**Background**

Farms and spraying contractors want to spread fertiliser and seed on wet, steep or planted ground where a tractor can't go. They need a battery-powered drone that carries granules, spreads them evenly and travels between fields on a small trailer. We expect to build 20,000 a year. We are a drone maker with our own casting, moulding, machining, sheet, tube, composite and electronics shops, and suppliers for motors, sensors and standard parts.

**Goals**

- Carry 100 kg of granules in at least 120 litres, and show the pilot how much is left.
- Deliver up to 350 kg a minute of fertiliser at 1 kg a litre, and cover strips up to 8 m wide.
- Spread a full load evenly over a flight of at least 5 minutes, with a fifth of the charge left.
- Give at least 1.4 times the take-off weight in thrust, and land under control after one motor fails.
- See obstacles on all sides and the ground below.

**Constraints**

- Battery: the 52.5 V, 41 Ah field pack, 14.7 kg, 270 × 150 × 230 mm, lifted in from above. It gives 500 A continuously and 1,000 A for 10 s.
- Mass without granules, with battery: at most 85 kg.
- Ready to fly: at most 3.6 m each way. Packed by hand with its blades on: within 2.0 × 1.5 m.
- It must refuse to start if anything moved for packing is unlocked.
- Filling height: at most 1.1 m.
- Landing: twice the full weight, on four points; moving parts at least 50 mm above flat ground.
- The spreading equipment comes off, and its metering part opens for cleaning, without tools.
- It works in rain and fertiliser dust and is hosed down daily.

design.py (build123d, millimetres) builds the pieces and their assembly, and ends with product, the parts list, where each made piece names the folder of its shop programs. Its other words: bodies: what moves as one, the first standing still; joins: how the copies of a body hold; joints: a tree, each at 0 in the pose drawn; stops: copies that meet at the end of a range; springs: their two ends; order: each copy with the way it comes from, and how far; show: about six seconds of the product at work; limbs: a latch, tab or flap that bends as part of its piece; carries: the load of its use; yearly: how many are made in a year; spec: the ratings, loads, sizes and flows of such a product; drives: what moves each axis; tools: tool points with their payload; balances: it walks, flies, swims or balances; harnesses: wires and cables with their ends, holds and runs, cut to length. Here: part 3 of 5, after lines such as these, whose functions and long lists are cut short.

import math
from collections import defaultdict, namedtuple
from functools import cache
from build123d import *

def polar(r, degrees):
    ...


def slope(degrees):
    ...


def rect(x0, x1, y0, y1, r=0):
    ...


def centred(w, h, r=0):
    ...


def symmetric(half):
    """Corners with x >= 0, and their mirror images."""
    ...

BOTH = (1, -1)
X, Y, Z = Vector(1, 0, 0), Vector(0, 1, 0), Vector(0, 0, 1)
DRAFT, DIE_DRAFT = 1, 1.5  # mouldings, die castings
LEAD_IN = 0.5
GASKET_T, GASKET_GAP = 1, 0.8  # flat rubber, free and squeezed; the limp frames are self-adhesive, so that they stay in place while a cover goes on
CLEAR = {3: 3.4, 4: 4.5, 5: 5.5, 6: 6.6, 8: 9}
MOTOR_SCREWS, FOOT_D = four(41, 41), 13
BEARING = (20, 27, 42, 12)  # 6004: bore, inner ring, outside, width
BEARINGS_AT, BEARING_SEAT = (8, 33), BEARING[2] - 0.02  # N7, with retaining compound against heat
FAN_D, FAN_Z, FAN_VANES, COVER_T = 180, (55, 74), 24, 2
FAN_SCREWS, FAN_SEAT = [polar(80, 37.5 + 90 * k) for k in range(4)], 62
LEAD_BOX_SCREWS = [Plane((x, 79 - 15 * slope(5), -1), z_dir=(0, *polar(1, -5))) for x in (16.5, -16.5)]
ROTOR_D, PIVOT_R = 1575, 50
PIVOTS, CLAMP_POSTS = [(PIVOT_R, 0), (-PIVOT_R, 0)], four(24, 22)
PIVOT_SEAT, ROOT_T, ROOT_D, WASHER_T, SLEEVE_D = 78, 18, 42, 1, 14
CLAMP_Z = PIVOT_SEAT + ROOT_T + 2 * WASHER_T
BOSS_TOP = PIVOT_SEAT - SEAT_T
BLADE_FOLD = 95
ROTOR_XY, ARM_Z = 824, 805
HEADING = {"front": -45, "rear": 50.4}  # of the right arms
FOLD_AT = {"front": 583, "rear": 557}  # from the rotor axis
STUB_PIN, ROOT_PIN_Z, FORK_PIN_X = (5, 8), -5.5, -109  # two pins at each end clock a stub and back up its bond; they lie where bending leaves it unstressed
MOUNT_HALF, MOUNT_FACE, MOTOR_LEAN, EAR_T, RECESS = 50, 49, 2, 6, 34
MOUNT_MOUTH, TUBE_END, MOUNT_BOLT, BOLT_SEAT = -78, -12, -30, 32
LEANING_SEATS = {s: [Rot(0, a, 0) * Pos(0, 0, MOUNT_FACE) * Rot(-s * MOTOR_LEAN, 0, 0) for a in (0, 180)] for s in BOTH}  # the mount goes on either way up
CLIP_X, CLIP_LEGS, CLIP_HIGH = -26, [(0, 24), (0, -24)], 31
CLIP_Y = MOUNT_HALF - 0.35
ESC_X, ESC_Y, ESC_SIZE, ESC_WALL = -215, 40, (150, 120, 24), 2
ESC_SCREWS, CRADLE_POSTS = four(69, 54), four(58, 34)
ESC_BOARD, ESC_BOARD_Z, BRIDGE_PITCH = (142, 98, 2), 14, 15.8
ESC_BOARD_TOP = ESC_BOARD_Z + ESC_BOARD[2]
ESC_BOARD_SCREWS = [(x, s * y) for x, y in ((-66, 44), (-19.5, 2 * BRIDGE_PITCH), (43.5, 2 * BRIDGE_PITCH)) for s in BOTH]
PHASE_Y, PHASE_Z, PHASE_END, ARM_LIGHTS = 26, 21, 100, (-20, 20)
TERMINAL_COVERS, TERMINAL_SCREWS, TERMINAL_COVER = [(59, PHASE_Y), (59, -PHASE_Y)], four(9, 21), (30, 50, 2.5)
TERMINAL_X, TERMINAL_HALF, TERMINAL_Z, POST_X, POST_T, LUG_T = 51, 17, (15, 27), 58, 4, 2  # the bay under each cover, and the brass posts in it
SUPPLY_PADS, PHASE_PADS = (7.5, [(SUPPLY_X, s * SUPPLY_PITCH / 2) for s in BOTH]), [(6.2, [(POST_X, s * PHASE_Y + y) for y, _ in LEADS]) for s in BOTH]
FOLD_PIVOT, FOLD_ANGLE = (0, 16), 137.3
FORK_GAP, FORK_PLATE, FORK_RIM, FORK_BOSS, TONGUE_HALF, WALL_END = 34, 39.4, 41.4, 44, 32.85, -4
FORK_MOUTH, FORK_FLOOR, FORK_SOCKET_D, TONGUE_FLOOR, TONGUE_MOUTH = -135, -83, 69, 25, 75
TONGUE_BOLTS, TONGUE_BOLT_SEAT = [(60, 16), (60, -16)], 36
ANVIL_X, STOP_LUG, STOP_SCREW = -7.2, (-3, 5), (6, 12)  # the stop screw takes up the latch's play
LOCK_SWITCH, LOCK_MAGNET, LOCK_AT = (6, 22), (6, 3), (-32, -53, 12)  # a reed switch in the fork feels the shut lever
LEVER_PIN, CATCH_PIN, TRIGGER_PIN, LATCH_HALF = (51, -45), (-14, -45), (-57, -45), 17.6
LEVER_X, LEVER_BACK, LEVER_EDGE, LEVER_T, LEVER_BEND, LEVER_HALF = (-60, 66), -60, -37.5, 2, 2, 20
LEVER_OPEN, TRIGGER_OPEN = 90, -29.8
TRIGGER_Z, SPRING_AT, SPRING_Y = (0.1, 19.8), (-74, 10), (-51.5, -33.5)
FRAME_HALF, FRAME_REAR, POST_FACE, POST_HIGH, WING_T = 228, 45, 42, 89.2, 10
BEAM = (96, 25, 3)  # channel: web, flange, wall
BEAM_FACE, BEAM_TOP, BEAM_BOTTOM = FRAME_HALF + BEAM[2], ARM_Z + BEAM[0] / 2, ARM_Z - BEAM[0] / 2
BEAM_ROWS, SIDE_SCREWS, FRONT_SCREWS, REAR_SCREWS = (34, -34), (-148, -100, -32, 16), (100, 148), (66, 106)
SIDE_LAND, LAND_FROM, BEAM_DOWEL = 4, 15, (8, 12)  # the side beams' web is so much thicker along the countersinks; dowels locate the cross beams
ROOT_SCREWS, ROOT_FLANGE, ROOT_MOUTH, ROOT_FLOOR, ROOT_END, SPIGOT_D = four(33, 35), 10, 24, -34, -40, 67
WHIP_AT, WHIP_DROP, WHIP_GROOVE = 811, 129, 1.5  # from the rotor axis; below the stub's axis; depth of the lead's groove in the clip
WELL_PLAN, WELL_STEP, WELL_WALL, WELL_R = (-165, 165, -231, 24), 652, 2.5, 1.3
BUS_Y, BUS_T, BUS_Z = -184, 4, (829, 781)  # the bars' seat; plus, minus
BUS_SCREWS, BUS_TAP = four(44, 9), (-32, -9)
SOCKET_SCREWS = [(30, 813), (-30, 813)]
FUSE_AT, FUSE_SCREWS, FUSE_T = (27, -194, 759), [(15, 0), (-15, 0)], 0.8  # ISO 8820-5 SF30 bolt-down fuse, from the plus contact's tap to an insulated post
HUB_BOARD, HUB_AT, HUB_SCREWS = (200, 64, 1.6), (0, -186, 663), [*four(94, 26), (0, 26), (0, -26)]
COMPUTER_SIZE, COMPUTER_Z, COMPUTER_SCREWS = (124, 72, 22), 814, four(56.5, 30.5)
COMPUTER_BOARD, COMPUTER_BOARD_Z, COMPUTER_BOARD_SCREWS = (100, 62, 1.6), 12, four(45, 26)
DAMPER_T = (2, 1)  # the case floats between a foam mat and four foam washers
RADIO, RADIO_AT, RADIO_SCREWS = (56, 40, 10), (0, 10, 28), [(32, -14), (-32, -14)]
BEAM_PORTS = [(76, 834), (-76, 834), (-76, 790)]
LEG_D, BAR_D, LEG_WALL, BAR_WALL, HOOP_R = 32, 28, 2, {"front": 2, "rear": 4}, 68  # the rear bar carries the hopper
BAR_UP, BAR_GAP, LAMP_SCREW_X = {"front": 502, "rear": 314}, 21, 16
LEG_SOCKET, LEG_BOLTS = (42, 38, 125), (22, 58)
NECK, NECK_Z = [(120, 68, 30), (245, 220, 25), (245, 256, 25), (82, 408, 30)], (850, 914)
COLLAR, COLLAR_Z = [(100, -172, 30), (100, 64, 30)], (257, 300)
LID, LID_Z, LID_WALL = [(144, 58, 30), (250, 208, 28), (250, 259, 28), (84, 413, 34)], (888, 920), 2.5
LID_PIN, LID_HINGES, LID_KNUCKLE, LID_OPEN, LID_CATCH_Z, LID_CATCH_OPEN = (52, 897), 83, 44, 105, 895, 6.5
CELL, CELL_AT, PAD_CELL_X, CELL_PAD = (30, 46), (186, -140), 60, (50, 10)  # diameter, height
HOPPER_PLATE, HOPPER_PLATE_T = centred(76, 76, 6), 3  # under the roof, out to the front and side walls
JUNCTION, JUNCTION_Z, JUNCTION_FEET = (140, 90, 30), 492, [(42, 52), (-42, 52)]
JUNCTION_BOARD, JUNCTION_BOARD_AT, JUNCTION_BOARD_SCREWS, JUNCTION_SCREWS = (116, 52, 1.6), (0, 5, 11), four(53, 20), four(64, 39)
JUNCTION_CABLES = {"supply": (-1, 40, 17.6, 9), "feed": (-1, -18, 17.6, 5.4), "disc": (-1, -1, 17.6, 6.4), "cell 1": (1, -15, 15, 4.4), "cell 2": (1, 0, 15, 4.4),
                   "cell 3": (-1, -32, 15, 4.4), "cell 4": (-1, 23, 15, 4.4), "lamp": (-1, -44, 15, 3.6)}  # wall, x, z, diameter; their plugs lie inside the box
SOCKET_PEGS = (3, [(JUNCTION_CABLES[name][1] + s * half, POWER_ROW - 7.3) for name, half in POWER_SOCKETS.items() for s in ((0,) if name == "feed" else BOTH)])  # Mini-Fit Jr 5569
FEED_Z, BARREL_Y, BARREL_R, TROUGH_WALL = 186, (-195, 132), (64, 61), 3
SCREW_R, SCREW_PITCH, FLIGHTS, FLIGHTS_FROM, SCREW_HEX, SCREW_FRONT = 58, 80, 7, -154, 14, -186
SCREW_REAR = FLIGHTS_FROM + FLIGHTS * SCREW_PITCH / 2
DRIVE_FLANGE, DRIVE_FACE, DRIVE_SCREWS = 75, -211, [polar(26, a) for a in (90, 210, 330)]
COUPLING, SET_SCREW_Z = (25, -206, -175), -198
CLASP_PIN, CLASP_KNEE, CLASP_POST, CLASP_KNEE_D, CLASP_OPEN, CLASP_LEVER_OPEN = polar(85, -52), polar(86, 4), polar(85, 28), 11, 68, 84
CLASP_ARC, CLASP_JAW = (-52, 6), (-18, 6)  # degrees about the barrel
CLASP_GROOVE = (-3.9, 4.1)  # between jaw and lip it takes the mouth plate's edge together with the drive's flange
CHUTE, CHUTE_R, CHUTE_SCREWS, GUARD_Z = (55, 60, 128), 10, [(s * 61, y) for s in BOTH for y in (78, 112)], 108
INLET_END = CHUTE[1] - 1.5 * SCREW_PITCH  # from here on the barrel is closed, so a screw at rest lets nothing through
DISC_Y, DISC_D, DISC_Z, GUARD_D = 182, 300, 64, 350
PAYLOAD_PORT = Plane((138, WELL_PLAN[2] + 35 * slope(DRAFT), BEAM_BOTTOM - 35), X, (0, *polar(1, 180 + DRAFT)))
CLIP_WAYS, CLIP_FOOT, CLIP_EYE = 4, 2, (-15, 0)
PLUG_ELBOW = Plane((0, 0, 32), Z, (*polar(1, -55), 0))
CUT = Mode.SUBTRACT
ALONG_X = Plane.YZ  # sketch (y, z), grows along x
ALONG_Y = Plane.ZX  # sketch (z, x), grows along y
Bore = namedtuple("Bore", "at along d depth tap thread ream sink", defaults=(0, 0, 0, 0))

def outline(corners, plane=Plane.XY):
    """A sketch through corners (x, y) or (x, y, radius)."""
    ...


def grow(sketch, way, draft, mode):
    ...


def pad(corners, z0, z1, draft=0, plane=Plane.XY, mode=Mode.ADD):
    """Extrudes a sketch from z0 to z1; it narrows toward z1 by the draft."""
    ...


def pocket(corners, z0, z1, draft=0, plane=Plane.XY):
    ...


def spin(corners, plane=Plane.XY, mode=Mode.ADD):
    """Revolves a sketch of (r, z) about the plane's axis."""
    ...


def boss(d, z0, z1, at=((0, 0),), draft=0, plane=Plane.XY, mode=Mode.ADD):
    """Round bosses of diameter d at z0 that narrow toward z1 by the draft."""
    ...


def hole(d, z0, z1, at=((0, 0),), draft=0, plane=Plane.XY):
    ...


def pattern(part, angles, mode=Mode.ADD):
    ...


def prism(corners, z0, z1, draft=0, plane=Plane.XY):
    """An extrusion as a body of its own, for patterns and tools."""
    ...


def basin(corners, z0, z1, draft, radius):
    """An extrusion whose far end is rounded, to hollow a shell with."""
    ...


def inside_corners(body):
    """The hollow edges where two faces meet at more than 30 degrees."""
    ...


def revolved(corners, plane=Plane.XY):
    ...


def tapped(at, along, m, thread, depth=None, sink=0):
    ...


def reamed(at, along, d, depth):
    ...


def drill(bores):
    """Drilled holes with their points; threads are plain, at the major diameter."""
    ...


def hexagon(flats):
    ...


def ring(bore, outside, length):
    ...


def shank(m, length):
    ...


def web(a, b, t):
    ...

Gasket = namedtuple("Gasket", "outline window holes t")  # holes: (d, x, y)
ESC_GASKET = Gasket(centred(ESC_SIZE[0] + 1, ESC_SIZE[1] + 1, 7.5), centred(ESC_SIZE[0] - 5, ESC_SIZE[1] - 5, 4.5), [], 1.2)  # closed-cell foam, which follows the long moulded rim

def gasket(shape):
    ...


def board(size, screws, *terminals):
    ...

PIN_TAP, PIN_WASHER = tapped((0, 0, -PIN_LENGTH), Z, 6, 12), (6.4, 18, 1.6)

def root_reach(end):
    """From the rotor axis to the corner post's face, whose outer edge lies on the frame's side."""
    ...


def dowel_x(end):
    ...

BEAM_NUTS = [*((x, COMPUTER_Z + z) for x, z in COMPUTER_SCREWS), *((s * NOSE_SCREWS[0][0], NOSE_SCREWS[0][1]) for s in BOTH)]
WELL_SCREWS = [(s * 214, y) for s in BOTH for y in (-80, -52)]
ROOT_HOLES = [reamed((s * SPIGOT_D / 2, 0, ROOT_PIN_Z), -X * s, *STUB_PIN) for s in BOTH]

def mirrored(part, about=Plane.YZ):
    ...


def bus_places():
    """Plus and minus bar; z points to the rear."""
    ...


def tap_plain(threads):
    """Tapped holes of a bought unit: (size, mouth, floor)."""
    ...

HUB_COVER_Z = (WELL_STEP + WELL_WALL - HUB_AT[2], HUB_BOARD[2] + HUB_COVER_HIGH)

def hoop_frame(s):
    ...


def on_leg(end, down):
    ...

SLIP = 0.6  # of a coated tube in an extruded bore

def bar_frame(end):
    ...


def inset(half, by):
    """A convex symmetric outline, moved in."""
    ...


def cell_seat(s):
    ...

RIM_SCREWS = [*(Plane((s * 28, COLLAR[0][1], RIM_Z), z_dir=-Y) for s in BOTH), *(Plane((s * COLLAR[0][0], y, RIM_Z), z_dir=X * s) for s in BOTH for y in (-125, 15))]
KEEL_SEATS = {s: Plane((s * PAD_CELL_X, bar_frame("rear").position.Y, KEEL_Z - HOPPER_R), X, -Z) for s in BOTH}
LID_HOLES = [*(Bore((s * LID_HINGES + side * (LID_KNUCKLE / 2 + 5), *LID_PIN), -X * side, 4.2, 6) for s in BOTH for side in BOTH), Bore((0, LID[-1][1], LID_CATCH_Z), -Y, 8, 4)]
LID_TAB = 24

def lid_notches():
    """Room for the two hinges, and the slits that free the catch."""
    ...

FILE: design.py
@cache
def lid_moulding():
    low, high = LID_Z
    with BuildPart() as p:
        pad(inset(LID, 0), low, high, DRAFT)
        fillet(p.edges().group_by(Axis.Z)[-1], 4)
        for s in BOTH:
            for side in BOTH:
                x = s * LID_HINGES + side * (LID_KNUCKLE / 2 + 2.2)
                pad(rect(x - 2.5, x + 2.5, LID_PIN[0] - 6, LID[0][1] + 2), low, LID_PIN[1] + 6, DRAFT)
        pad(rect(4 - LID_TAB, LID_TAB - 4, LID[-1][1] - 2, LID[-1][1] + 14, 1.5), low, low + 2.5, 3)  # finger lip of the catch
        pad(rect(-24, 24, LID[-1][1] - 8, LID[-1][1] - 5.5, 1), high, high + 7, DRAFT)  # the thumb bears on this rib
        pocket(inset(LID, LID_WALL), low, high - LID_WALL, DRAFT)
        hole(17.2, low, low + 2.7, [(0, LID[-1][1] - 9)], 40)  # the catch's lead-in
        for s in BOTH:
            pad(web((s * 170, 100), (-s * 140, 358), 1.8), high - LID_WALL, NECK_Z[1] + 0.07, DRAFT)  # ribs, which rest on the neck
        add(lid_notches(), mode=CUT)
    return p.part


@cache
def make_lid():
    with BuildPart() as p:
        add(lid_moulding())
        drill(LID_HOLES)
    return p.part


LID_HINGE_SECTION = [(NECK[0][1], 884), (NECK[0][1], 894), (57, 894), (57, 902, 4.5), (47, 902, 4.5), (47, 890), (34, 890), (34, 897), (27, 897, 1), (27, 884, 3)]
LID_HINGE_HOLES = [*(reamed((s * LID_KNUCKLE / 2, *LID_PIN), -X * s, 4, 26) for s in BOTH), *(tapped((x, NECK[0][1], 889), -Y, 4, 9) for x in (-13, 13))]


@cache
def make_lid_hinge():
    with BuildPart() as p:
        pad(LID_HINGE_SECTION, -LID_KNUCKLE / 2, LID_KNUCKLE / 2, plane=ALONG_X)
        drill(LID_HINGE_HOLES)
    return p.part


CELL_THREADS = [(6, (0, 0, 0), (0, 0, 14)), (6, (0, 0, CELL[1]), (0, 0, CELL[1] - 14))]


@cache
def make_load_cell():
    r, high = CELL[0] / 2, CELL[1]
    with BuildPart() as p:
        spin([(0, 0), (r, 0), (r, 4), (8, 6), (8, 12), (r, 12), (r, high - 12), (8, high - 12), (8, high), (0, high)])
        tap_plain(CELL_THREADS)
    return p.part


@cache
def make_cell_pad():
    """A rubber mount: it holds the hopper down and lets it grow with the heat."""
    d, high = CELL_PAD
    with BuildPart() as p:
        spin([(0, high + 15), (3, high + 15), (3, high), (d / 2, high), (d / 2, 0), *shank(6, 10)])
    return p.part


@cache
def make_hopper_plate():
    with BuildPart() as p:
        pad(HOPPER_PLATE, 0, HOPPER_PLATE_T)
        hole(6, 0, HOPPER_PLATE_T)
    return p.part


@cache
def make_clinch_stud():
    return revolved([(0, 1.2), (4.7, 1.2), (4.7, 0), *shank(6, 18)])


BRACKET_T, BRACKET_SPAN = 5, (-252, CELL_AT[1] + 15)


def bracket_section(s):
    """(z, x): one leg on the socket's inner flat, the other on the load cell."""
    leg, foot = [hoop_frame(s).offset(-s * (LEG_SOCKET[1] / 2 + t)) for t in (0, BRACKET_T)], [cell_seat(s).offset(CELL[1] + t) for t in (0, BRACKET_T)]
    knees = [a.origin + a.y_dir * (b.origin - a.origin).dot(b.z_dir) / a.y_dir.dot(b.z_dir) for a, b in zip(leg, foot)]
    tops, toes = [a.from_local_coords((0, 730)) for a in leg], [b.from_local_coords((-s * 14, 0)) for b in foot]
    return [(q.Z, q.X, r) for q, r in ((tops[0], 0), (knees[0], 3), (toes[0], 0), (toes[1], 0), (knees[1], 2), (tops[1], 0))]


def bracket_holes(s):
    hoop, seat = hoop_frame(s), cell_seat(s).offset(CELL[1])
    return [*(Bore(hoop.from_local_coords(on_leg("front", down) - Z * s * LEG_SOCKET[1] / 2), -hoop.z_dir * s, CLEAR[6], BRACKET_T + 1) for down in LEG_BOLTS),
            Bore(seat.origin, seat.z_dir, CLEAR[6], BRACKET_T + 1)]


def cell_bracket(s):
    with BuildPart() as p:
        pad(bracket_section(s), *BRACKET_SPAN, plane=ALONG_Y)
        drill(bracket_holes(s))
    return p.part


@cache
def make_right_cell_bracket():
    return cell_bracket(1)


@cache
def make_left_cell_bracket():
    return cell_bracket(-1)


SADDLE_Z, SADDLE_LONG = (-18, KEEL_SEATS[1].origin.Z - CELL_PAD[1] - CELL[1] - bar_frame("rear").position.Z), 26
SADDLE_SECTION = rect(-17.5, 17.5, *SADDLE_Z, 9)
SADDLE_HOLES = [Bore((0, 0, SADDLE_Z[1]), -Z, CLEAR[6], 41)]


@cache
def make_cell_saddle():
    with BuildPart() as p:
        pad(SADDLE_SECTION, -SADDLE_LONG / 2, SADDLE_LONG / 2, plane=ALONG_X)
        hole(BAR_D + SLIP, -SADDLE_LONG, SADDLE_LONG, plane=ALONG_X)
        drill(SADDLE_HOLES)
    return p.part


LAMP_THREADS = [(4, (s * LAMP_SCREW_X, 0, -13), (s * LAMP_SCREW_X, 0, -27)) for s in BOTH]


@cache
def make_lamp():
    with BuildPart() as p:
        pad(rect(-52, -18, -44, 44, 5), -16, 10, plane=ALONG_Y)
        pad(rect(-24, 24, -13, 10), -19, -6)
        hole(BAR_D, -30, 30, plane=ALONG_X)
        hole(11, -16, -13, [(z, 15 * k) for z in (-28, -42) for k in range(-2, 3)], 35, ALONG_Y)
        tap_plain(LAMP_THREADS)
    return p.part


SADDLE_WASHER_T = 1.5


@cache
def make_saddle_washer():
    with BuildPart() as p:
        spin(rect(CLEAR[4] / 2, 6, -3, SADDLE_WASHER_T))
        hole(BAR_D, -8, 8, [(0, -BAR_D / 2)], plane=ALONG_X)
    return p.part


JUNCTION_PORTS, PORT_FLOOR, PORT_Y, PORT_SEAL_T = {1: (-24, 8), -1: (-52, 52)}, 9, JUNCTION[1] / 2 - 1, 4  # by wall: from, to
PORT_SLEEVE = 24


@cache
def make_junction_box():
    long, wide, high = JUNCTION
    posts = [(x, y + JUNCTION_BOARD_AT[1]) for x, y in JUNCTION_BOARD_SCREWS]
    u, v = (at - 3.8 for at in JUNCTION_SCREWS[0])
    corner = [(u, wide / 2 - 2, 2), (u, v, 3.8), (long / 2 - 2, v, 2)]  # round the boss of a lid screw
    with BuildPart() as p:
        pad(centred(long + 1, wide + 1, 7.5), 1.5, high, DRAFT)
        for x, y in JUNCTION_FEET:
            pad(rect(x - 7, x + 7, wide / 2 - 8, y + 7, 6), 4.5, 1.5)
        boss(9, 1.5, 0, JUNCTION_FEET, 3)
        add(basin(symmetric([*corner, *((x, -y, r) for x, y, r in reversed(corner))]), high, 3.5, DRAFT, 1), mode=CUT)
        boss(6.5, 3.5, JUNCTION_BOARD_AT[2], posts, DRAFT)
        fillet(inside_corners(p).filter_by_position(Axis.Z, 3.4, 3.6), 1)
        hole(2.4, high, high - 12, JUNCTION_SCREWS, 0.5)
        hole(4.5, 1.5, high - 14, JUNCTION_SCREWS, DRAFT)
        hole(2.4, JUNCTION_BOARD_AT[2], 2.8, posts, 0.5)
        hole(CLEAR[4], 4.5, 0, JUNCTION_FEET, -DRAFT)
        for s, (x0, x1) in JUNCTION_PORTS.items():
            pocket(rect(x0, x1, s * (wide / 2 - 5), s * (wide / 2 + 3)), high, PORT_FLOOR, DRAFT)
    return p.part


def port_seal(wall):
    """A rubber wall whose sleeves grip the cables' jackets; the lid presses it into its notch."""
    with BuildPart() as p:
        pad(rect(*JUNCTION_PORTS[wall], PORT_FLOOR, JUNCTION[2]), -PORT_SEAL_T / 2, PORT_SEAL_T / 2)
        for _, x, z, d in (entry for entry in JUNCTION_CABLES.values() if entry[0] == wall):
            boss(d + 5, 0, -wall * PORT_SLEEVE, [(x, z)], 3)
            hole(d, wall * PORT_SEAL_T, -wall * PORT_SLEEVE, [(x, z)])
    return p.part


@cache
def make_upper_cable_seal():
    return port_seal(1)


@cache
def make_lower_cable_seal():
    return port_seal(-1)


JUNCTION_GASKET = Gasket(centred(*JUNCTION[:2], 7), symmetric([(54, -41, 2), (66, -29, 2), (66, 29, 2), (54, 41, 2)]), [(3.2, *at) for at in JUNCTION_SCREWS], GASKET_T)
JUNCTION_LID_Z = JUNCTION[2] + GASKET_GAP


@cache
def make_junction_gasket():
    return gasket(JUNCTION_GASKET)


@cache
def make_junction_lid():
    (long, wide, _), z = JUNCTION, JUNCTION_LID_Z
    with BuildPart() as p:
        pad(centred(long, wide, 7), z, z + 2, 3)
        with GridLocations(14, 1, 8, 1):
            add(prism(centred(1.8, wide - 14), z + 2, z + 5, 2))
        with GridLocations(1, wide - 14, 1, 2):
            add(prism(centred(long - 26, 1.8), z + 2, z + 5, 2))
        hole(3.2, z, z + 2, JUNCTION_SCREWS, -DRAFT)
    return p.part


@cache
def make_spreader_board():
    return board(JUNCTION_BOARD, JUNCTION_BOARD_SCREWS, SOCKET_PEGS)


# Feeder

FEEDER = Plane((0, 0, FEED_Z), -X, Y)

RIM_PLAY, RIM_FOAM, RIM_TOP, VEE = 1.4, 2, 271, 0.6  # foam fills the play that the blown collar needs


def veed(half, y0, y1, r):
    """A rectangle whose ends fall away from the mould's parting at x = 0."""
    v = half * slope(VEE)
    return symmetric([(0, y0 - v), (half, y0, r), (half, y1 - v / 2, r), (0, y1 + 1.6 * v)])


@cache
def funnel(wall, top):
    """The trough's inlet as seen from inside (wall 0) or outside."""
    (half, y0, r), (_, y1, _) = COLLAR
    grown = wall + RIM_PLAY
    plan = veed if wall else lambda half, y0, y1, r: rect(-half, half, y0, y1, r)
    rim = plan(half + grown, y0 - grown, y1 + grown, r + grown)
    with BuildPart() as p:
        loft([outline(plan(54 + wall, y0 + 22 - wall, INLET_END + 4 + wall, 10 + wall), Plane.XY.offset(FEED_Z + 4 - wall / 2)), outline(rim, Plane.XY.offset(COLLAR_Z[0] - 3 - wall / 2))])
        pad(rim, COLLAR_Z[0] - 3 - wall / 2, top)
    return p.part


@cache
def barrel_shell():
    (front, rear), (wide, narrow), w = BARREL_Y, BARREL_R, TROUGH_WALL
    return revolved([(0, front), (wide + w, front), (narrow + w, rear + 2.5), (13.5, rear + 4, w / 2), (13, rear + 16.5), (0, rear + 17)], FEEDER)


@cache
def inlet_room():
    hood = barrel_shell() & prism(rect(-90, 90, INLET_END, 200), FEED_Z, RIM_TOP, DRAFT)
    lead_in = prism(inset(COLLAR, 0.5 - RIM_PLAY), RIM_TOP - 2.5, RIM_TOP + 1, -30)
    with BuildPart() as p:
        add(funnel(0, RIM_TOP + 1))
        fillet(p.edges().filter_by_position(Axis.Z, COLLAR_Z[0] - 4, COLLAR_Z[0]), TROUGH_WALL / 2)
        add(hood, mode=CUT)
        fillet(p.edges(Select.NEW).filter_by_position(Axis.Y, INLET_END + 3, BARREL_Y[1]).filter_by_position(Axis.Z, FEED_Z + 10, RIM_TOP), TROUGH_WALL / 2)
        add(lead_in)
    return p.part


@cache
def barrel_room():
    (front, rear), (wide, narrow) = BARREL_Y, BARREL_R
    return revolved([(0, front), (wide, front), (narrow, rear, TROUGH_WALL / 2), (10.3, rear), (10.15, rear + 14), (0, rear + 14)], FEEDER)


@cache
def chute_room():
    half, y0, y1 = CHUTE
    return prism(rect(-half, half, y0, y1, CHUTE_R), GUARD_Z, FEED_Z - 20, DRAFT)


MOUTH_PLATE = symmetric([(30, -72, 10), (58, -80, 8), (70, -56, 8), (72, 20, 8), (88, 36, 8), (78, 54, 8), (50, 58, 10), (24, 70, 10)])
MOUTH_HOLES, KEY_SLOT = [(s * x, y) for s in BOTH for x, y in (CLASP_PIN, CLASP_POST)], rect(-6.2, 6.2, -76, -68.5)
PIVOT_WASHER = (5, 10, 1)  # DIN 988, under the shoulders and the nuts


def plate_thickness(x):
    return 4.5 - abs(x) * slope(VEE)


def mouth_side():
    """All that lies before the back of the mouth plate."""
    front = BARREL_Y[0]
    return prism(symmetric([(95, front - 40), (95, front + plate_thickness(95)), (0, front + plate_thickness(0))]), 90, 262)


@cache
def trough_moulding():
    front, (half, y0, y1), w = BARREL_Y[0], CHUTE, TROUGH_WALL
    with BuildPart() as p:
        pad(MOUTH_PLATE, front + 5, front, 2, FEEDER)
        add(mouth_side(), mode=Mode.INTERSECT)
        add(barrel_shell())
        pad(veed(half + w, y0 - w + 0.5, y1 + w - 0.5, CHUTE_R + 2), GUARD_Z, FEED_Z - 20)
        fillet(inside_corners(p), 1.4)
        add(funnel(w, RIM_TOP))
        fillet(inside_corners(p), 0.8)  # all that the gap under the rim has room for
        for x, y in CHUTE_SCREWS:
            s = math.copysign(1, x)
            pad([(s * (half + 1), y - 4.8), (x + s * 4.5, y - 4.4, 4), (x + s * 4.5, y + 4.4, 4), (s * (half + 1), y + 4.8)], GUARD_Z, GUARD_Z + 13)
        add([barrel_room(), inlet_room(), chute_room()], mode=CUT)
        hole(3.5, GUARD_Z, GUARD_Z + 11.2, CHUTE_SCREWS, 0.5)
        hole(5.2, front + 5, front, MOUTH_HOLES, -DRAFT, FEEDER)
        hole(PIVOT_WASHER[1] + 0.3, front, front + PIVOT_WASHER[2], MOUTH_HOLES, 3, FEEDER)
        pocket(KEY_SLOT, front, front + 5, DRAFT, FEEDER)  # for the drive's key
    return p.part


RIM_HEADS = [seat.offset(TROUGH_WALL + RIM_PLAY - seat.z_dir.Y * (COLLAR[0][0] + 6 - abs(seat.origin.X)) * slope(VEE)) for seat in RIM_SCREWS]
TROUGH_HOLES, RIM_WASHER = [Bore(seat.origin, -seat.z_dir, CLEAR[6], TROUGH_WALL + 2) for seat in RIM_HEADS], (4.3, 12, 1)


@cache
def make_trough():
    with BuildPart() as p:
        add(trough_moulding())
        drill(TROUGH_HOLES)
    return p.part


@cache
def make_collar_seal():
    z = (COLLAR_Z[0], COLLAR_Z[0] + 12)
    with BuildPart() as p:
        pad(inset(COLLAR, -RIM_PLAY), *z)
        pocket(inset(COLLAR, RIM_FOAM - RIM_PLAY), *z)
        for seat in RIM_SCREWS:
            hole(CLEAR[6], -1, RIM_PLAY + 1, plane=seat)
    return p.part


def helical(section, start, end):
    """A section (r, z) wound along the feed screw's helix between two angles."""
    rise = SCREW_PITCH * start / 360
    path = Edge.make_helix(SCREW_PITCH, SCREW_PITCH * (end - start) / 360, SCREW_R)
    return Pos(0, 0, rise) * Rot(0, 0, start) * Solid.sweep(outline(section, Plane.XZ), Wire(path), is_frenet=True)


@cache
def make_screw_flight():
    """Half a turn on its own hub, so that it draws along the shaft"""
    long = SCREW_PITCH / 2
    with BuildPart() as p:
        add(helical([(10, -long), (11.5, -long), (12.1, 0), (11.5, long), (10, long)], 2, 178))  # the hub's draft starts at the flight
        pad(centred(30, 30), 0, long, mode=Mode.INTERSECT)
        spin([(0, 0), (11.2, 0), (11.5, long / 2), (11.2, long), (0, long)], Plane.XY.rotated((0, 0, -90)))
        add(helical(rect(10.5, SCREW_R, -1.6, 1.6), 1, 179))
        for z, s in ((0, -1), (long, 1)):
            hole(24.8, z, z + 3 * s)
            pocket(hexagon(SCREW_HEX + 0.6), z, long / 2, 0.7)
    return p.part


CAP_SECTION = [(62.8, -192), (63.2, -180), (28.5, -180), (28, -165), (11.5, -165), (11.3, FLIGHTS_FROM), (0, FLIGHTS_FROM), (0, -168), (25.3, -168), (25.8, -183), (60.2, -183), (60.5, -192)]


@cache
def make_screw_cap():
    with BuildPart() as p:
        spin(CAP_SECTION)
        pattern(prism(rect(30, 61.5, -1.1, 1.1), -183, -191, DRAFT), range(45, 360, 90))
        pocket(hexagon(SCREW_HEX + 0.4), FLIGHTS_FROM, -168, 0.5)
    return p.part


CROSS_PIN_Z = -170.1
SCREW_SHAFT_HOLES = [reamed((0, SCREW_HEX / 2, CROSS_PIN_Z), -Y, 4, SCREW_HEX + 2), tapped((0, 0, SCREW_REAR), -Z, 6, 16)]


@cache
def make_screw_shaft():
    with BuildPart() as p:
        pad(hexagon(SCREW_HEX), SCREW_FRONT, SCREW_REAR)
        drill(SCREW_SHAFT_HOLES)
    return p.part


JOURNAL = (20, 19, 3)  # diameter, length, floor


@cache
def make_tail_journal():
    d, long, floor = JOURNAL
    with BuildPart() as p:
        boss(d + 0.2, 0, long, draft=0.6)
        hole(14, long, floor, draft=DRAFT)
        hole(6.2, 0, floor, draft=-DRAFT)
    return p.part


COUPLING_HOLES = [tapped((0, COUPLING[0] / 2, SET_SCREW_Z), -Y, 5, 9, 11)]


@cache
def make_drive_coupling():
    d, front, rear = COUPLING
    with BuildPart() as p:
        boss(d, front, rear)
        chamfer(p.edges().sort_by(Axis.Z)[-1], LEAD_IN)
        drill([Bore((0, 0, rear), -Z, 12.1, rear - front + 1), Bore((0, 0, rear), -Z, SCREW_HEX, 14), *COUPLING_HOLES])
        pocket(hexagon(SCREW_HEX + 0.2), rear, rear - 12)
    return p.part


@cache
def set_screw(m, length):
    with BuildPart() as p:
        spin([(0, 0), *shank(m, length)])
        pocket(hexagon(m / 2), 0, -m / 2)
    return p.part


DRIVE_SECTION = [(DRIVE_FLANGE, -195), (DRIVE_FLANGE - 4 * slope(DRAFT), -199), (67, -199, 1.3), (66.4, -219, 3), (41, -234, 2), (36.4, -234), (36, DRIVE_FACE, 1), (14, DRIVE_FACE),
                 (14.1, DRIVE_FACE + 3), (38.6, DRIVE_FACE + 3), (39.1, -232.4, 1.3), (63.8, -217.6, 1.3), (64.4, -195)]


@cache
def make_drive_housing():
    with BuildPart() as p:
        spin(DRIVE_SECTION)
        pad(rect(-5.9, 5.9, -73, -69), BARREL_Y[0], BARREL_Y[0] + 4, 2)  # key
        hole(CLEAR[4], DRIVE_FACE, DRIVE_FACE + 3, DRIVE_SCREWS, -DRAFT)
    return p.part


GearMotor = namedtuple("GearMotor", "d long shaft flat flat_long")  # flat: from the axis
FEED_GEAR = GearMotor(70, 50, 12, 4.5, 16)
DISC_GEAR = GearMotor(88, 60, 19, 7.5, 24)
GEAR_MOTOR_THREADS = [(4, (*at, 0), (*at, -9)) for at in DRIVE_SCREWS]


@cache
def spreader_motor(size):
    d, long, shaft, *_ = size
    with BuildPart() as p:
        spin([(shaft / 2, 0), (d / 2, 0), (d / 2, 20 - long), (d / 2 - 7, 8 - long), (0, 8 - long), (0, -10), (shaft / 2, -10)])
        for x in (-20, -14, -8, 8, 14, 20):
            pad(rect(x - 1, x + 1, abs(x) / 2 - 28, 28 - abs(x) / 2), 8 - long, -long)
        boss(11, 8 - long, -long - 2)
        tap_plain(GEAR_MOTOR_THREADS)
    return p.part


@cache
def output_shaft(size, length, tap=0):
    with BuildPart() as p:
        boss(size.shaft, -10, length)
        for s in BOTH:
            pocket(rect(-size.shaft, size.shaft, s * size.flat, s * size.shaft), length - size.flat_long, length)
        if tap:
            hole(tap, length, length - 14)
    return p.part


@cache
def clasp_moulding():
    """The right one, seen from the front, z toward the viewer from the mouth plate."""
    (back, front), bore = CLASP_GROOVE, DRIVE_FLANGE + 0.15
    with BuildPart() as p:
        section = [(bore, 0.1), (79.4, 0.1), (79.5, front), (79.4, 6.8), (68.6, 6.8), (68.5, front + 0.1), (bore - 0.1, front)]  # its lip lies over the drive's flange
        jaw = [(bore, 0.1), (79.4, 0.1), (79.3, back - 3), (68.7, back - 3), (68.6, back - 0.6), (69.4, back - 0.1), (bore, back)]  # it hooks behind the plate against the screw's thrust
        for corners, (start, end) in ((section, CLASP_ARC), (jaw, CLASP_JAW)):
            revolve(outline(corners, Plane.XZ.rotated((0, 0, start))), Axis.Z, end - start)
        for z in (0.1, 6.8):
            for at in (CLASP_PIN, CLASP_KNEE):
                pad(web(at, Vector(at) * 0.91, 5), front, z, DRAFT)
        for z in (0.1, 9.8):
            boss(13, front, z, [CLASP_PIN], DRAFT)
            boss(CLASP_KNEE_D, front, z, [CLASP_KNEE], DRAFT)
            pad(rect(0, CLASP_KNEE_D / 2 + 0.1, -1.5, 1.5), front, z, DRAFT, Plane((*CLASP_KNEE, 0)))  # a flat, on which the gate is cut off
        pad(web(CLASP_PIN, Vector(CLASP_PIN) + Vector(polar(14, -115)), 4), front, 0.1, DRAFT)  # heel
        for z in (0.1, 9.8):
            hole(6.2, front, z, [CLASP_PIN], -0.5)
            hole(3.9, front, z, [CLASP_KNEE], -0.5)
    return p.part


def clasp_holes(s):
    return [tapped((s * CLASP_KNEE[0], CLASP_KNEE[1], 9.8), -Z, 5, 11.5, 13)]


@cache
def make_right_clasp():
    with BuildPart() as p:
        add(clasp_moulding())
        drill(clasp_holes(1))
    return p.part


@cache
def make_left_clasp():
    return mirrored(make_right_clasp())


CLASP_REACH = Vector(CLASP_POST) - Vector(CLASP_KNEE)
CLASP_LEVER_T = 9.3


@cache
def make_clasp_lever():
    """About its pin; x points to the post that it hooks over."""
    hook, half = CLASP_REACH.length, CLASP_LEVER_T / 2
    with BuildPart() as p:
        for z in (half, -half):
            pad([(0, -7, 1), (hook + 7, -7, 4), (hook + 7, 5, 1), (hook + 3.6, 5, 1), (hook + 3.2, 0), (hook + 3.2, -3.05, 2), (0, -3.05)], 0, z, DRAFT)
            pad(web((3, -4), (-3, -30), 4), 0, z, DRAFT)  # grip
            pad(web((0, 0), polar(24, 200), 4), 0, z, DRAFT)  # heel
            boss(13, 0, z, draft=DRAFT)
            hole(6.2, 0, z, draft=-0.5)
    return p.part


GUARD_WALL, GUARD_FLAT = 2.5, 134
GUARD_RIB, GUARD_RIB_T, GUARD_RIB_HIGH = [(68, 112), (68, 66), (34, -35)], 2, 16  # two ribs carry the motor back to the chute's screws
DISC_MOTOR = Plane((0, DISC_Y, GUARD_Z), X, -Z)


@cache
def guard_rib():
    with BuildPart() as p:
        with BuildSketch() as s:
            SlotArc(Edge.make_three_point_arc(*GUARD_RIB), GUARD_RIB_T)
        grow(s.sketch.face(), -Z * GUARD_RIB_HIGH, 0.6, Mode.ADD)
    return p.part


@cache
def make_disc_guard():
    """About the disc's axis; z points down from the guard's top."""
    r, bore, (half, y0, y1) = GUARD_D / 2, DISC_GEAR.shaft / 2 + 2, CHUTE
    with BuildPart() as p:
        spin([(bore, 0), (GUARD_FLAT, 0), (r, 17), (r + 0.1, 22), (r - 2.4, 22), (r - 2.5, 18.8), (GUARD_FLAT - 0.4, GUARD_WALL), (bore + 0.1, GUARD_WALL)])
        add([guard_rib(), mirrored(guard_rib())])
        fillet(inside_corners(p).group_by(Axis.Z)[0], GUARD_WALL / 4)
        rib = prism(rect(GUARD_FLAT - 2, r - 3, -1.1, 1.1), 19, 0, DRAFT) & revolved([(GUARD_FLAT - 2, 0), (GUARD_FLAT + 5, 0), (r - 3, 13.8), (r - 3, 17), (GUARD_FLAT - 2, 1)])
        pattern(rib, range(0, 360, 30))
        pocket(rect(-half, half, DISC_Y - y1, DISC_Y - y0, CHUTE_R), GUARD_WALL, 0, DRAFT)
        hole(CLEAR[4], 0, GUARD_WALL, [*DRIVE_SCREWS, *((x, DISC_Y - y) for x, y in CHUTE_SCREWS)], -DRAFT)
        hole(3, 8, 20, [polar(r - 12, a) for a in range(5, 360, 10)], -DRAFT)
    return p.part


DISC_DROP, DISC_T = GUARD_Z - DISC_Z, 3
VANES, VANE_HIGH, VANE_T, VANE_RADII = 6, 25, 2.8, (40, 90, 146)
VANE_PITCH = 33  # forward: the granules ride half a turn from the chute, and leave in a fan about the rearward line


@cache
def disc_vane():
    spiral = [polar(r, math.degrees(slope(VANE_PITCH) * math.log(r / VANE_RADII[0]))) for r in VANE_RADII]
    with BuildPart() as p:
        with BuildSketch(Plane.XY.offset(DISC_DROP - DISC_T)) as s:
            SlotArc(Edge.make_three_point_arc(*spiral), VANE_T)
        grow(s.sketch.face(), -Z * VANE_HIGH, 0.6, Mode.ADD)
    return p.part


@cache
def make_spreading_disc():
    """z points down from the guard's top."""
    hub = DISC_DROP - DISC_GEAR.flat_long - 0.5
    with BuildPart() as p:
        boss(DISC_D, DISC_DROP, DISC_DROP - DISC_T, draft=DRAFT)
        boss(DISC_GEAR.shaft + 7.5, DISC_DROP - DISC_T, hub, draft=0.6)
        pattern(disc_vane(), range(0, 360, 360 // VANES))
        fillet(inside_corners(p), DISC_T / 2)
        with BuildPart(mode=CUT):
            boss(DISC_GEAR.shaft + 0.1, DISC_DROP, hub - 0.5, draft=-0.5)
            for s in BOTH:
                pocket(rect(-12, 12, s * (DISC_GEAR.flat + 0.05), s * 13), DISC_DROP, hub - 0.5, 0.5)
    return p.part


DISC_CAP = (70, 1.5)


@cache
def make_disc_cap():
    return ring(CLEAR[6], *DISC_CAP)


# Wiring

@cache
def make_payload_socket():
    with BuildPart() as p:
        pad(hexagon(19), 0, 3)
        boss(16, -10, 12)
    return p.part


@cache
def make_payload_plug():
    with BuildPart() as p:
        spin([(8, 3), (12, 3), (12, 18, 1), (10, 18), (10, 43, 5), (0, 43), (0, 12), (8, 12)])
        pattern(prism(rect(11, 14.5, -1.5, 1.5, 0.8), 4, 16), range(0, 360, 90))
        boss(16, 0, 36, draft=3, plane=PLUG_ELBOW)
    return p.part


@cache
def make_cable_clip():
    with BuildPart() as p:
        pad(rect(CLIP_EYE[0] - 5, 10, -5, 5, 2), 0, CLIP_FOOT)
        hole(CLEAR[4], 0, CLIP_FOOT, [CLIP_EYE])
        pad(rect(0, 16, -10, 10, 4), -5, 5, plane=ALONG_Y)
        for name, s in (("feed", -1), ("disc", 1)):
            hole(JUNCTION_CABLES[name][3], -8, 8, [(8, s * CLIP_WAYS)], plane=ALONG_Y)
    return p.part


# Layout: where each copy stands, what it moves with, and when it goes in

PLACES, BODIES = defaultdict(list), defaultdict(list, airframe=[])
ORDER, JOINS, JOINTS, STOPS, DRIVES, SPRINGS, HARNESSES = [], [], [], [], [], [], []
HOME, FLIP = Location(), Rot(180, 0, 0)


def point(frame, x=0, y=0, z=0):
    return [round(v, 3) for v in (frame * Pos(x, y, z)).position]


def way(frame, vector=Z):
    return [round(v, 6) for v in (frame * Pos(vector)).position - frame.position]


def facing(at, axis):
    return Plane(at, z_dir=axis).location


def join(a, b, how):
    JOINS.append([a, b, how])


def hinge(name, on, moves, frame, **more):
    JOINTS.append({"name": name, "type": "hinge", "on": on, "moves": moves, "at": point(frame), "axis": way(frame), **more})


def stop(joint, at, a, b):
    STOPS.append({"joint": joint, "at": at, "between": [a, b]})


class Bench:
    """A sub-assembly that is built aside, or, without a name, the aircraft itself. Places and ways are in its frame."""

    def __init__(self, name=None, frame=HOME, body="airframe", steps=None):
        self.name, self.frame, self.body = name, frame, body
        self.steps = steps if steps is not None else [] if name else ORDER

    def on(self, frame=None, body=None):
        return Bench(self.name, self.frame if frame is None else frame, body or self.body, self.steps)

    def place(self, piece, at=HOME):
        PLACES[piece].append(self.frame * at)
        copy = f"{piece}-{len(PLACES[piece])}"
        BODIES[self.body].append(copy)
        return copy

    def step(self, copies, *moves):
        """The moves lead from the copies' place outward."""
        path = [way(self.frame, move) for move in moves or [Z * 20]]
        first = Vector(path[0])
        self.steps.append({"put": copies, "path": path} if len(path) > 1 else {"put": copies, "from": list(first.normalized()), "travel": round(first.length, 1)})

    def put(self, piece, at=HOME, *moves):
        copy = self.place(piece, at)
        self.step([copy], *moves)
        return copy

    def fix(self, piece, places, travel=None, *then):
        """Fasteners, each along its own axis and then by these moves; those that share a direction go in at one step."""
        copies, by_way = [self.place(piece, at) for at in places], defaultdict(list)
        for copy, at in zip(copies, places):
            by_way[tuple(way(at))].append(copy)
        for axis, batch in by_way.items():
            self.step(batch, Vector(axis) * (travel or float(piece.rpartition("x")[2]) + 1), *then)
        return copies

    def take(self, other, *moves):
        self.steps.append({"group": other.name, "steps": other.steps})
        self.step(["@" + other.name], *moves)


aircraft = Bench()


def build_motor(name, frame, arm, turn):
    """One outrunner, turned to its angle at rest. Gives its bench and its stator."""
    rotor = f"{name} rotor"
    bell = Bench(f"{name} bell", frame * Rot(0, 0, turn), rotor)
    hub = bell.put("Rotor hub")
    shaft = bell.put("Motor shaft", HOME, Z * 80)
    yoke = bell.put("Rotor yoke", HOME, -Z * 50)
    magnets = bell.put("Magnet set", HOME, -Z * 50)
    motor = Bench(f"{name} motor", frame, arm)
    base = motor.put("Motor base")
    for z, side in zip(BEARINGS_AT, (-1, 1)):
        outer, inner = motor.place("Bearing outer ring", Pos(0, 0, z)), motor.on(body=rotor).place("Bearing inner ring", Pos(0, 0, z))
        motor.step([outer, inner], Z * 25 * side)
        join(outer, base, "press")
        join(inner, shaft, "press")
        if side < 0:
            motor.on(body=rotor).put("Bearing spacer", Pos(0, 0, z + BEARING[3]), Z * 30)
    stator = motor.put("Stator", HOME, Z * 65)
    motor.put("Lead boot", HOME, -Z * 30)
    motor.put("Motor guard", HOME, -Z * 40)
    motor.fix("Tapping screw 2.9x6.5", [seat.location for seat in LEAD_BOX_SCREWS])
    motor.take(bell, Z * 50)
    end = motor.on(body=rotor)
    end.put("Shaft washer", Pos(0, 0, BEARINGS_AT[0] - 2), -Z * 30)
    end.fix("Button screw M8x16", [Pos(0, 0, BEARINGS_AT[0] - 2) * FLIP])  # it carries thrust and no torque
    fan = motor.on(bell.frame, rotor)
    fan.put("Fan ring", HOME, Z * 30)
    fan.put("Fan cover", HOME, Z * 30)
    fan.fix("Button screw M3x18", [Pos(x, y, FAN_Z[1] + COVER_T) for x, y in FAN_SCREWS])
    for a, b, how in ((shaft, hub, "press"), (yoke, hub, "glue"), (magnets, yoke, "glue"), (stator, base, "glue")):
        join(a, b, how)
    hinge(rotor, arm, rotor, frame * Pos(0, 0, BEARINGS_AT[1]))
    DRIVES.append({"joint": rotor, "by": [stator, magnets], "rated": 20, "peak": 33, "speed": 12000})  # direct, 0.16 N m/A; a pair lifts 430 N at 1,560 rpm and 15 N m, 700 N at 2,000 rpm
    return motor, stator


def fit_blades(name, frame, hand, lags):
    """The clamp and two blades of one rotor; the blades' upper faces look up on both motors."""
    rotor, hanging = f"{name} rotor", way(frame)[2] < 0
    bench = aircraft.on(frame, rotor)
    roots = [Rot(0, 0, a) * Pos(PIVOT_R, 0, PIVOT_SEAT) for a in (0, 180)]
    bench.put("Seat plate", Pos(0, 0, BOSS_TOP), Z * 25)
    bench.fix("Pivot sleeve", roots, 25)
    washers, blades = bench.fix("Blade washer", roots, 25), []  # drawn squeezed: the sleeve sets their drag
    for k, (root, lag) in enumerate(zip(roots, lags), 1):
        at = root * Pos(0, 0, WASHER_T + ROOT_T / 2) * Rot(0, 0, lag)
        blades.append(bench.on(body=f"{name} blade {k}").put(f"Blade {hand}", at * Rot(180 * hanging, 0, 0), Z * 30))
    bench.fix("Blade washer", [root * Pos(0, 0, WASHER_T + ROOT_T) for root in roots], 25)
    clamp = bench.put("Blade clamp", HOME, Z * 40)
    bench.fix("Button screw M5x40", [Pos(x, y, CLAMP_Z + 6) for x, y in CLAMP_POSTS])
    bench.fix("Cap screw M8x45", [Pos(x, y, CLAMP_Z + 7) for x, y in PIVOTS])
    for k, (root, lag, washer, copy) in enumerate(zip(roots, lags, washers, blades), 1):
        ends = [-BLADE_FOLD - lag, BLADE_FOLD - lag]
        hinge(f"{name} blade {k}", rotor, f"{name} blade {k}", frame * root * Pos(0, 0, ROOT_T / 2), range=ends, holds_by=[washer, copy])
        for end in ends:
            stop(f"{name} blade {k}", end, copy, clamp)


def arm_frame(end, side):
    s = 1 if side == "right" else -1
    return Pos(s * ROTOR_XY, math.copysign(ROTOR_XY, HEADING[end]), ARM_Z) * Rot(0, 0, 90 - s * (90 - HEADING[end]))


def fold_frame(end, side):
    """Front arms fold to the rear, rear arms to the front."""
    return arm_frame(end, side) * Pos(-FOLD_AT[end], 0) * Rot(180 * ((end == "front") != (side == "right")), 0, 0)


def root_frame(end, side):
    return arm_frame(end, side) * Plane((-root_reach(end), 0, 0), Y, X).location


level = aircraft.on(Pos(0, 0, ARM_Z))
front_beam = level.put("Front beam", Plane((0, -FRAME_HALF, 0), -Y, -X).location)
for nut in aircraft.fix("Rivet nut", [facing((x, -BEAM_FACE, z), -Y) for x, z in BEAM_NUTS], 12):
    join(nut, front_beam, "crimp")


def fasten_cross_beam(end, y, out, posts, screws):
    for post, s in zip(posts, BOTH):
        for dowel in level.fix("Grooved pin 8x12", [facing(Vector(s * dowel_x(end), y, z) - out * BEAM_DOWEL[1], out) for z in BEAM_ROWS]):
            join(dowel, post, "press")
    level.fix("Button screw M8x12", [facing((s * x, y, z), out) for s in BOTH for x in screws for z in BEAM_ROWS])


fasten_cross_beam("front", -BEAM_FACE, -Y, [level.put("Front post", Rot(0, 90 - 90 * s, 0), Y * 40) for s in BOTH], FRONT_SCREWS)
rear_posts = []
for s in BOTH:
    level.put("Side beam", Plane((s * FRAME_HALF, 0, 0), X * s, Y).location, X * 40 * s)
    rear_posts.append(level.put("Rear post", Rot(0, 90 - 90 * s, 0), -X * 30 * s))
    level.fix("Countersunk screw M8x20", [facing((s * BEAM_FACE, y, z), X * s) for y in SIDE_SCREWS for z in BEAM_ROWS])
rear_beam = level.put("Rear beam", Plane((0, FRAME_REAR, 0), Y, X).location, Y * 40)
fasten_cross_beam("rear", FRAME_REAR + BEAM[2], Y, rear_posts, REAR_SCREWS)

FORKS, ROOT_BUSHES, WHIPS = {}, {}, {}
for end in HEADING:
    for side in ("left", "right"):
        root = Bench(f"{end} {side} stub", root_frame(end, side))
        socket = root.put("Root socket")
        ROOT_BUSHES[end, side] = root.put("Cable bush", Pos(0, 0, ROOT_END), Z * 70)
        stub = root.put(f"{end.capitalize()} stub", Pos(0, 0, ROOT_FLOOR) * Rot(0, 0, 180 * (side == "right")), Z * 65)  # the antenna lead's hole looks forward on both sides
        for pin in root.fix("Grooved pin 5x8", [facing(Vector(b.at) + b.along * (STUB_PIN[1] + 0.2), -b.along) for b in ROOT_HOLES]):
            join(pin, socket, "press")
        aircraft.on(root.frame).take(root, Z * 45)
        aircraft.on(root.frame).fix("Cap screw M6x20", [Pos(x, y, ROOT_FLANGE) for x, y in ROOT_SCREWS])
        if end == "rear":
            WHIPS[side] = aircraft.on(arm_frame(end, side)).put("Radio whip", Pos(-WHIP_AT, 0), X * 200)
            join(WHIPS[side], stub, "clamp")
        knuckle = aircraft.on(fold_frame(end, side))
        FORKS[end, side] = knuckle.put("Hinge fork", HOME, X * 60)
        for pin in knuckle.fix("Grooved pin 5x8", [facing((FORK_PIN_X, s * (FORK_SOCKET_D / 2 - STUB_PIN[1]), 0), Y * s) for s in BOTH]):
            join(pin, FORKS[end, side], "press")
        for a, b in ((stub, socket), (FORKS[end, side], stub), (ROOT_BUSHES[end, side], socket)):
            join(a, b, "glue")

battery_socket = aircraft.put("Battery socket", HOME, Y * 30, Z * 100)
aircraft.fix("Button screw M6x12", [facing((x, -BEAM_FACE, z), -Y) for x, z in SOCKET_SCREWS])
BARS = [aircraft.put("Bus bar", at, Z * 45 * s) for at, s in zip(bus_places(), BOTH)]
aircraft.fix("Button screw M6x12", [bar * Pos(*at, BUS_T) for bar in bus_places() for at in BUS_SCREWS])
aircraft.fix("Button screw M4x12", [bus_places()[1] * Pos(*BUS_TAP, BUS_T)], 13, -Z * 60)
hub_fuse = aircraft.put("Hub fuse", Pos(FUSE_AT), -Z * 20)
aircraft.fix("Button screw M5x10", [Pos(FUSE_AT) * Pos(x, y, -FUSE_T) * FLIP for x, y in FUSE_SCREWS])
aircraft.fix("Grommet", [facing((x, -FRAME_HALF, z), -Y) for x, z in BEAM_PORTS], 10)

computer = Bench("flight computer", Plane((0, -BEAM_FACE - DAMPER_T[0], COMPUTER_Z), X, -Y).location)
case = computer.put("Computer case")
flight_board = computer.put("Flight board", Pos(0, 0, COMPUTER_BOARD_Z), -Z * 20)
computer.fix("Button screw M3x6", [Pos(x, y, COMPUTER_BOARD_Z) * FLIP for x, y in COMPUTER_BOARD_SCREWS])
join(computer.put("Damping mat", Pos(0, 0, -DAMPER_T[0]), -Z * 20), case, "glue")
radio = computer.put("Radio unit", Pos(RADIO_AT))
computer.fix("Button screw M3x6", [Pos(RADIO_AT) * Pos(x, y, 2) for x, y in RADIO_SCREWS])
aircraft.take(computer, -Y * 20)
aircraft.on(computer.frame).fix("Damping washer", [Pos(x, y, COMPUTER_SIZE[2]) for x, y in COMPUTER_SCREWS], 10)
aircraft.on(computer.frame).fix("Shoulder screw 5x25", [Pos(x, y, -DAMPER_T[0]) for x, y in COMPUTER_SCREWS], 35)

tub = Bench("battery well")
well = tub.put("Battery well")
hub_board = tub.put("Hub board", Pos(HUB_AT), Z * 100)
join(tub.put("Hub cover", Pos(HUB_AT), Z * 110), well, "glue")  # a bead of silicone seals its rim and its windows; the screws hold
tub.fix("Tapping screw 2.9x19", [Pos(HUB_AT) * Pos(x, y, HUB_COVER_Z[1]) for x, y in HUB_SCREWS])
payload_socket = tub.on(PAYLOAD_PORT.location).put("Payload socket")
tub.on(PAYLOAD_PORT.location).put("Payload nut", Pos(0, 0, -WELL_WALL) * FLIP, -Z * 12, Y * 60)
aircraft.take(tub, -Z * 30)
aircraft.fix("Button screw M5x16", [Pos(x, y, BEAM_BOTTOM - 3.5) * FLIP for x, y in WELL_SCREWS])
for s in BOTH:
    aircraft.fix("Lock nut M5", [Pos(x, y, BEAM_BOTTOM + BEAM[2]) for x, y in WELL_SCREWS if s * x > 0], 12, -X * 25 * s, Z * 100)


SIDE = {"left": -1, "right": 1}
AT_REST = {  # upper and lower rotor: hand, heading of the clamp, and each blade's lag, seen from above
    ("front", "left"): (("CCW", -28, (3, -8)), ("CW", 56, (-4, 3))),
    ("front", "right"): (("CCW", 0, (0, -5)), ("CW", 48, (20, 21))),
    ("rear", "left"): (("CW", -12, (-12, 4)), ("CCW", 56, (10, -8))),
    ("rear", "right"): (("CCW", 12, (-2, 10)), ("CW", 110, (5, 6))),
}
STOW = {("front", "left"): (18, 10), ("front", "right"): (12, 10), ("rear", "left"): (14, 14), ("rear", "right"): (14, 36)}  # for folding, upper and lower blades are laid along the arm and turned aside so far
STOW_PINCH, STOW_NUDGE = 2, 5  # the tips of a pair are drawn together; the front right lower pair is turned further in once it has passed the leg
ARMS = {}


def build_controller(name, tip):
    esc = Bench(f"{name} controller", tip * Pos(ESC_X, ESC_Y) * Rot(-90, 0, 0), f"{name} arm")
    housing = esc.put("ESC housing")
    join(esc.put("Thermal pad", HOME, -Z * 30), housing, "glue")  # its tacky face; drawn squeezed
    card = Bench(f"{name} controller board", esc.frame, esc.body)
    pcb = card.put("ESC board", Pos(0, 0, ESC_BOARD_Z))
    posts = [Pos(*at, ESC_BOARD_TOP) for _, places in PHASE_PADS for at in places]
    supply = card.put("Supply socket", HOME, -Z * 10)
    for terminal in (supply, *card.fix("Phase post", posts, 10)):
        join(terminal, pcb, "solder")
    esc.take(card, -Z * 30)
    esc.fix("Button screw M3x6", [Pos(x, y, ESC_BOARD_Z) * FLIP for x, y in ESC_BOARD_SCREWS])
    join(esc.put("ESC gasket", Pos(0, 0, -ESC_GASKET.t), -Z * 10), housing, "glue")
    cradle = esc.put("ESC cradle", HOME, -Z * 10)
    esc.fix("Button screw M4x12", [Pos(x, y, -3) * FLIP for x, y in ESC_SCREWS])
    sockets = [esc.put("Phase socket", Pos(0, -s * PHASE_Y)) for s in BOTH]
    esc.fix("Button screw M4x8", [at * Pos(0, 0, POST_T + LUG_T) for at in posts], 15)
    covers = [Pos(x, y, TERMINAL_Z[1]) for x, y in TERMINAL_COVERS]
    for seal in esc.fix("Terminal gasket", covers, 15):
        join(seal, housing, "glue")
    esc.fix("Terminal cover", [at * Pos(0, 0, GASKET_GAP) for at in covers], 15)
    esc.fix("Cap screw M3x8", [at * Pos(u, v, GASKET_GAP + TERMINAL_COVER[2]) for at in covers for u, v in TERMINAL_SCREWS])
    join(esc.put("Arm light lens", Pos(-63, 0, ESC_SIZE[2])), housing, "glue")
    return esc, pcb, supply, sockets, cradle

def build_arm(end, side, fork):
    name, tip, fold = f"{end} {side}", arm_frame(end, side) * Rot(90 - 90 * SIDE[side], 0, 0), fold_frame(end, side)
    body = f"{name} arm"
    lean = -SIDE[side] * (1 if AT_REST[end, side][0][0] == "CCW" else -1)  # each rotor's side force then yaws the aircraft the same way as its reaction torque
    arm = Bench(body, tip, body)
    upright, knuckle = arm.on(arm_frame(end, side)), arm.on(fold)
    tube = arm.put(f"{end.capitalize()} arm tube")
    bush = arm.put("Cable bush", facing((BUSH_X, 0, 0), X), X * 330)
    join(bush, tube, "glue")
    tongue = knuckle.put("Hinge tongue", HOME, -X * 60)
    mount = arm.put("Motor mount", HOME if lean > 0 else FLIP, X * 70)
    for socket, bolts, seat, screw in ((tongue, [(x - FOLD_AT[end], y) for x, y in TONGUE_BOLTS], TONGUE_BOLT_SEAT, "M5x80"), (mount, [(MOUNT_BOLT, 0)], BOLT_SEAT, "M5x70")):
        join(socket, tube, "glue")
        upright.fix(f"Cap screw {screw}", [Pos(x, y, seat) for x, y in bolts])
        upright.fix("Lock nut M5", [Pos(x, y, -seat) * FLIP for x, y in bolts], 25)
    for liner in knuckle.fix("Hinge bush", [facing((*FOLD_PIVOT, s * TONGUE_HALF), Z * s) for s in BOTH], 10):
        join(liner, tongue, "press")
    stop_screw = knuckle.put("Stop screw", facing((ANVIL_X + STOP_SCREW[1], CATCH_PIN[1], 0), X), -X * 14)
    rotors, stators, stowed = [], [], {}
    for seat, inward in zip(LEANING_SEATS[lean], BOTH):
        frame = tip * seat
        up = 1 if way(frame)[2] > 0 else -1
        label, (hand, heading, lags) = f"{name} {'upper' if up > 0 else 'lower'}", AT_REST[end, side][up < 0]
        x, y, _ = way(frame.inverse(), Vector(polar(1, heading)))
        turn = round(math.degrees(math.atan2(y, x)))
        motor, stator = build_motor(label, frame, body, turn)
        arm.on(frame).take(motor, Z * 30)
        for x, y in MOTOR_SCREWS:
            arm.on(frame).put("Cap screw M6x20", Pos(x, y, -EAR_T) * FLIP, -Z * 21, Vector(0, math.copysign(20, y), 0))
        rotors.append((label, frame * Rot(0, 0, turn), hand, [up * lag for lag in lags]))
        stators.append(stator)
        stowed[f"{label} rotor"] = 90 - turn - SIDE[side] * up * STOW[end, side][up < 0]
        stowed.update({f"{label} blade {k}": s * inward * (90 + STOW_PINCH) - up * lag for k, s, lag in zip((1, 2), BOTH, lags)})
    root = aircraft.on(fold)
    root.take(arm, X * 70)
    pivot = aircraft.on(Pos((fold * Pos(FOLD_PIVOT)).position))
    pivot.put("Hinge pin", Pos(0, 0, FORK_BOSS), Z * 90)
    pivot.put("Pin washer", Pos(0, 0, -FORK_BOSS) * FLIP, -Z * 10)
    pivot.fix("Button screw M6x12", [Pos(0, 0, -FORK_BOSS - PIN_WASHER[2]) * FLIP])
    switch = root.put("Lock switch", facing(LOCK_AT, Y), -Y * 25)
    join(switch, fork, "glue")
    seats = [(SPRING_AT[0], y, SPRING_AT[1]) for y in SPRING_Y]
    spring = root.put("Trigger spring", facing(seats[0], Y), -Y * 20)
    trigger = root.on(body=f"{name} trigger").put("Latch trigger", HOME, -Y * 30)
    root.put("Shoulder screw 6x20", Pos(TRIGGER_PIN), Z * 32)
    latch = Bench(f"{name} latch lever", fold, f"{name} lever")
    lever = latch.put("Latch lever")
    join(latch.put("Lock magnet", facing((LOCK_AT[0], LEVER_BACK + LEVER_T, LOCK_AT[2]), Y), Y * 25), lever, "glue")
    root.take(latch, X * 4, -Y * 30)
    catch = root.put("Grooved pin 6x45", Pos(*CATCH_PIN, -22.5), Z * 45)
    join(catch, fork, "press")
    join(root.on(body=body).put("Grooved pin 6x45", Pos(*LEVER_PIN, -22.5), Z * 45), tongue, "press")
    esc, pcb, supply, sockets, cradle = build_controller(name, tip)
    aircraft.on(tip).take(esc, Y * 40)
    under = aircraft.on(esc.frame * Pos(0, 0, -ESC_Y), body)
    for half in (cradle, under.put("Cradle cap", HOME, -Z * 40)):
        join(half, tube, "clamp")
    under.fix("Tapping screw 4.2x19", [Pos(x, y, -5) * FLIP for x, y in CRADLE_POSTS])
    clip = aircraft.on(tip * Plane((CLIP_X, CLIP_Y + 0.05, 0), X, Y).location, body)
    lead_clip = clip.put("Lead clip", HOME, Z * 40)
    clip.fix("Tapping screw 3.5x9.5", [Pos(*at, 2.5) for at in CLIP_LEGS], 40)
    hinge(f"{name} trigger", "airframe", f"{name} trigger", fold * Pos(*TRIGGER_PIN, 10), range=[TRIGGER_OPEN, 0])  # with the lever open it goes 4 degrees on, to its heel
    free = {f"{name} trigger": TRIGGER_OPEN}
    after = {**free, f"{name} latch": LEVER_OPEN / 3, **stowed}
    hinge(f"{name} fold", "airframe", body, fold * Pos(FOLD_PIVOT), range=[0, FOLD_ANGLE], after=after, holds_by=[lever, catch])
    hinge(f"{name} latch", body, f"{name} lever", fold * Pos(LEVER_PIN), range=[0, LEVER_OPEN], after=free, holds_by=[trigger, lever])
    for joint, at, a, b in (("fold", 0, stop_screw, fork), ("fold", FOLD_ANGLE, tongue, fork), ("latch", 0, lever, catch), ("latch", LEVER_OPEN, lever, tongue),
                            ("trigger", 0, trigger, lever), ("trigger", TRIGGER_OPEN, trigger, fork)):
        stop(f"{name} {joint}", at, a, b)
    SPRINGS.append({"copy": spring, "from": [f"{name} trigger", point(fold, *seats[0])], "to": ["airframe", point(fold, *seats[1])]})
    ARMS[end, side] = dict(tip=tip, fold=fold, esc=esc.frame, seats=LEANING_SEATS[lean], pcb=pcb, supply=supply, sockets=sockets, stators=stators, switch=switch, fork=fork, bush=bush, clip=lead_clip,
                           rotors=rotors, stowed=stowed, after=after)


BUSH_X = ESC_X - 110
for end, side in AT_REST:
    build_arm(end, side, FORKS[end, side])
for side in SIDE:  # the front arm folds first, and the rear arm closes outside it
    first, second = ARMS["front", side], ARMS["rear", side]
    first["after"].update(second["stowed"])
    second["after"].update({**first["after"], f"front {side} fold": FOLD_ANGLE})
ARMS["rear", "right"]["after"]["front right lower rotor"] += STOW_NUDGE


def bolt(bench, screw, heads, grip):
    """Screws with their lock nuts."""
    bench.fix(screw, heads)
    bench.fix(f"Lock nut {screw.split()[-1][:2]}", [at * Pos(0, 0, -grip) * FLIP for at in heads], 14)


feeder = Bench("feeder", DISC_MOTOR.location)
feeder.put("Disc guard")
disc = feeder.on(body="disc")
disc_motor = [feeder.place("Disc motor"), disc.place("Disc motor shaft")]
feeder.step(disc_motor, -Z * 50)
feeder.fix("Button screw M4x10", [Pos(x, y, GUARD_WALL) for x, y in DRIVE_SCREWS])
trough = feeder.on(HOME).put("Trough")
join(feeder.on(HOME).put("Collar seal"), trough, "glue")
feeder.fix("Tapping screw 4.2x13", [Pos(x, DISC_Y - y, GUARD_WALL) for x, y in CHUTE_SCREWS])
disc.put("Spreading disc")
disc.put("Disc cap", Pos(0, 0, DISC_DROP))
disc.fix("Button screw M6x12", [Pos(0, 0, DISC_DROP + DISC_CAP[1])])
hinge("disc", "airframe", "disc", feeder.frame)
DRIVES.append({"joint": "disc", "by": disc_motor, "rated": 10, "peak": 16, "speed": 6600})  # 400 kg/min at 500 rpm ask 9.7 N m and 510 W; at 1,100 rpm that power throws 80 kg/min

bin_ = Bench("hopper")
hopper = bin_.put("Hopper")
CELLS = {}
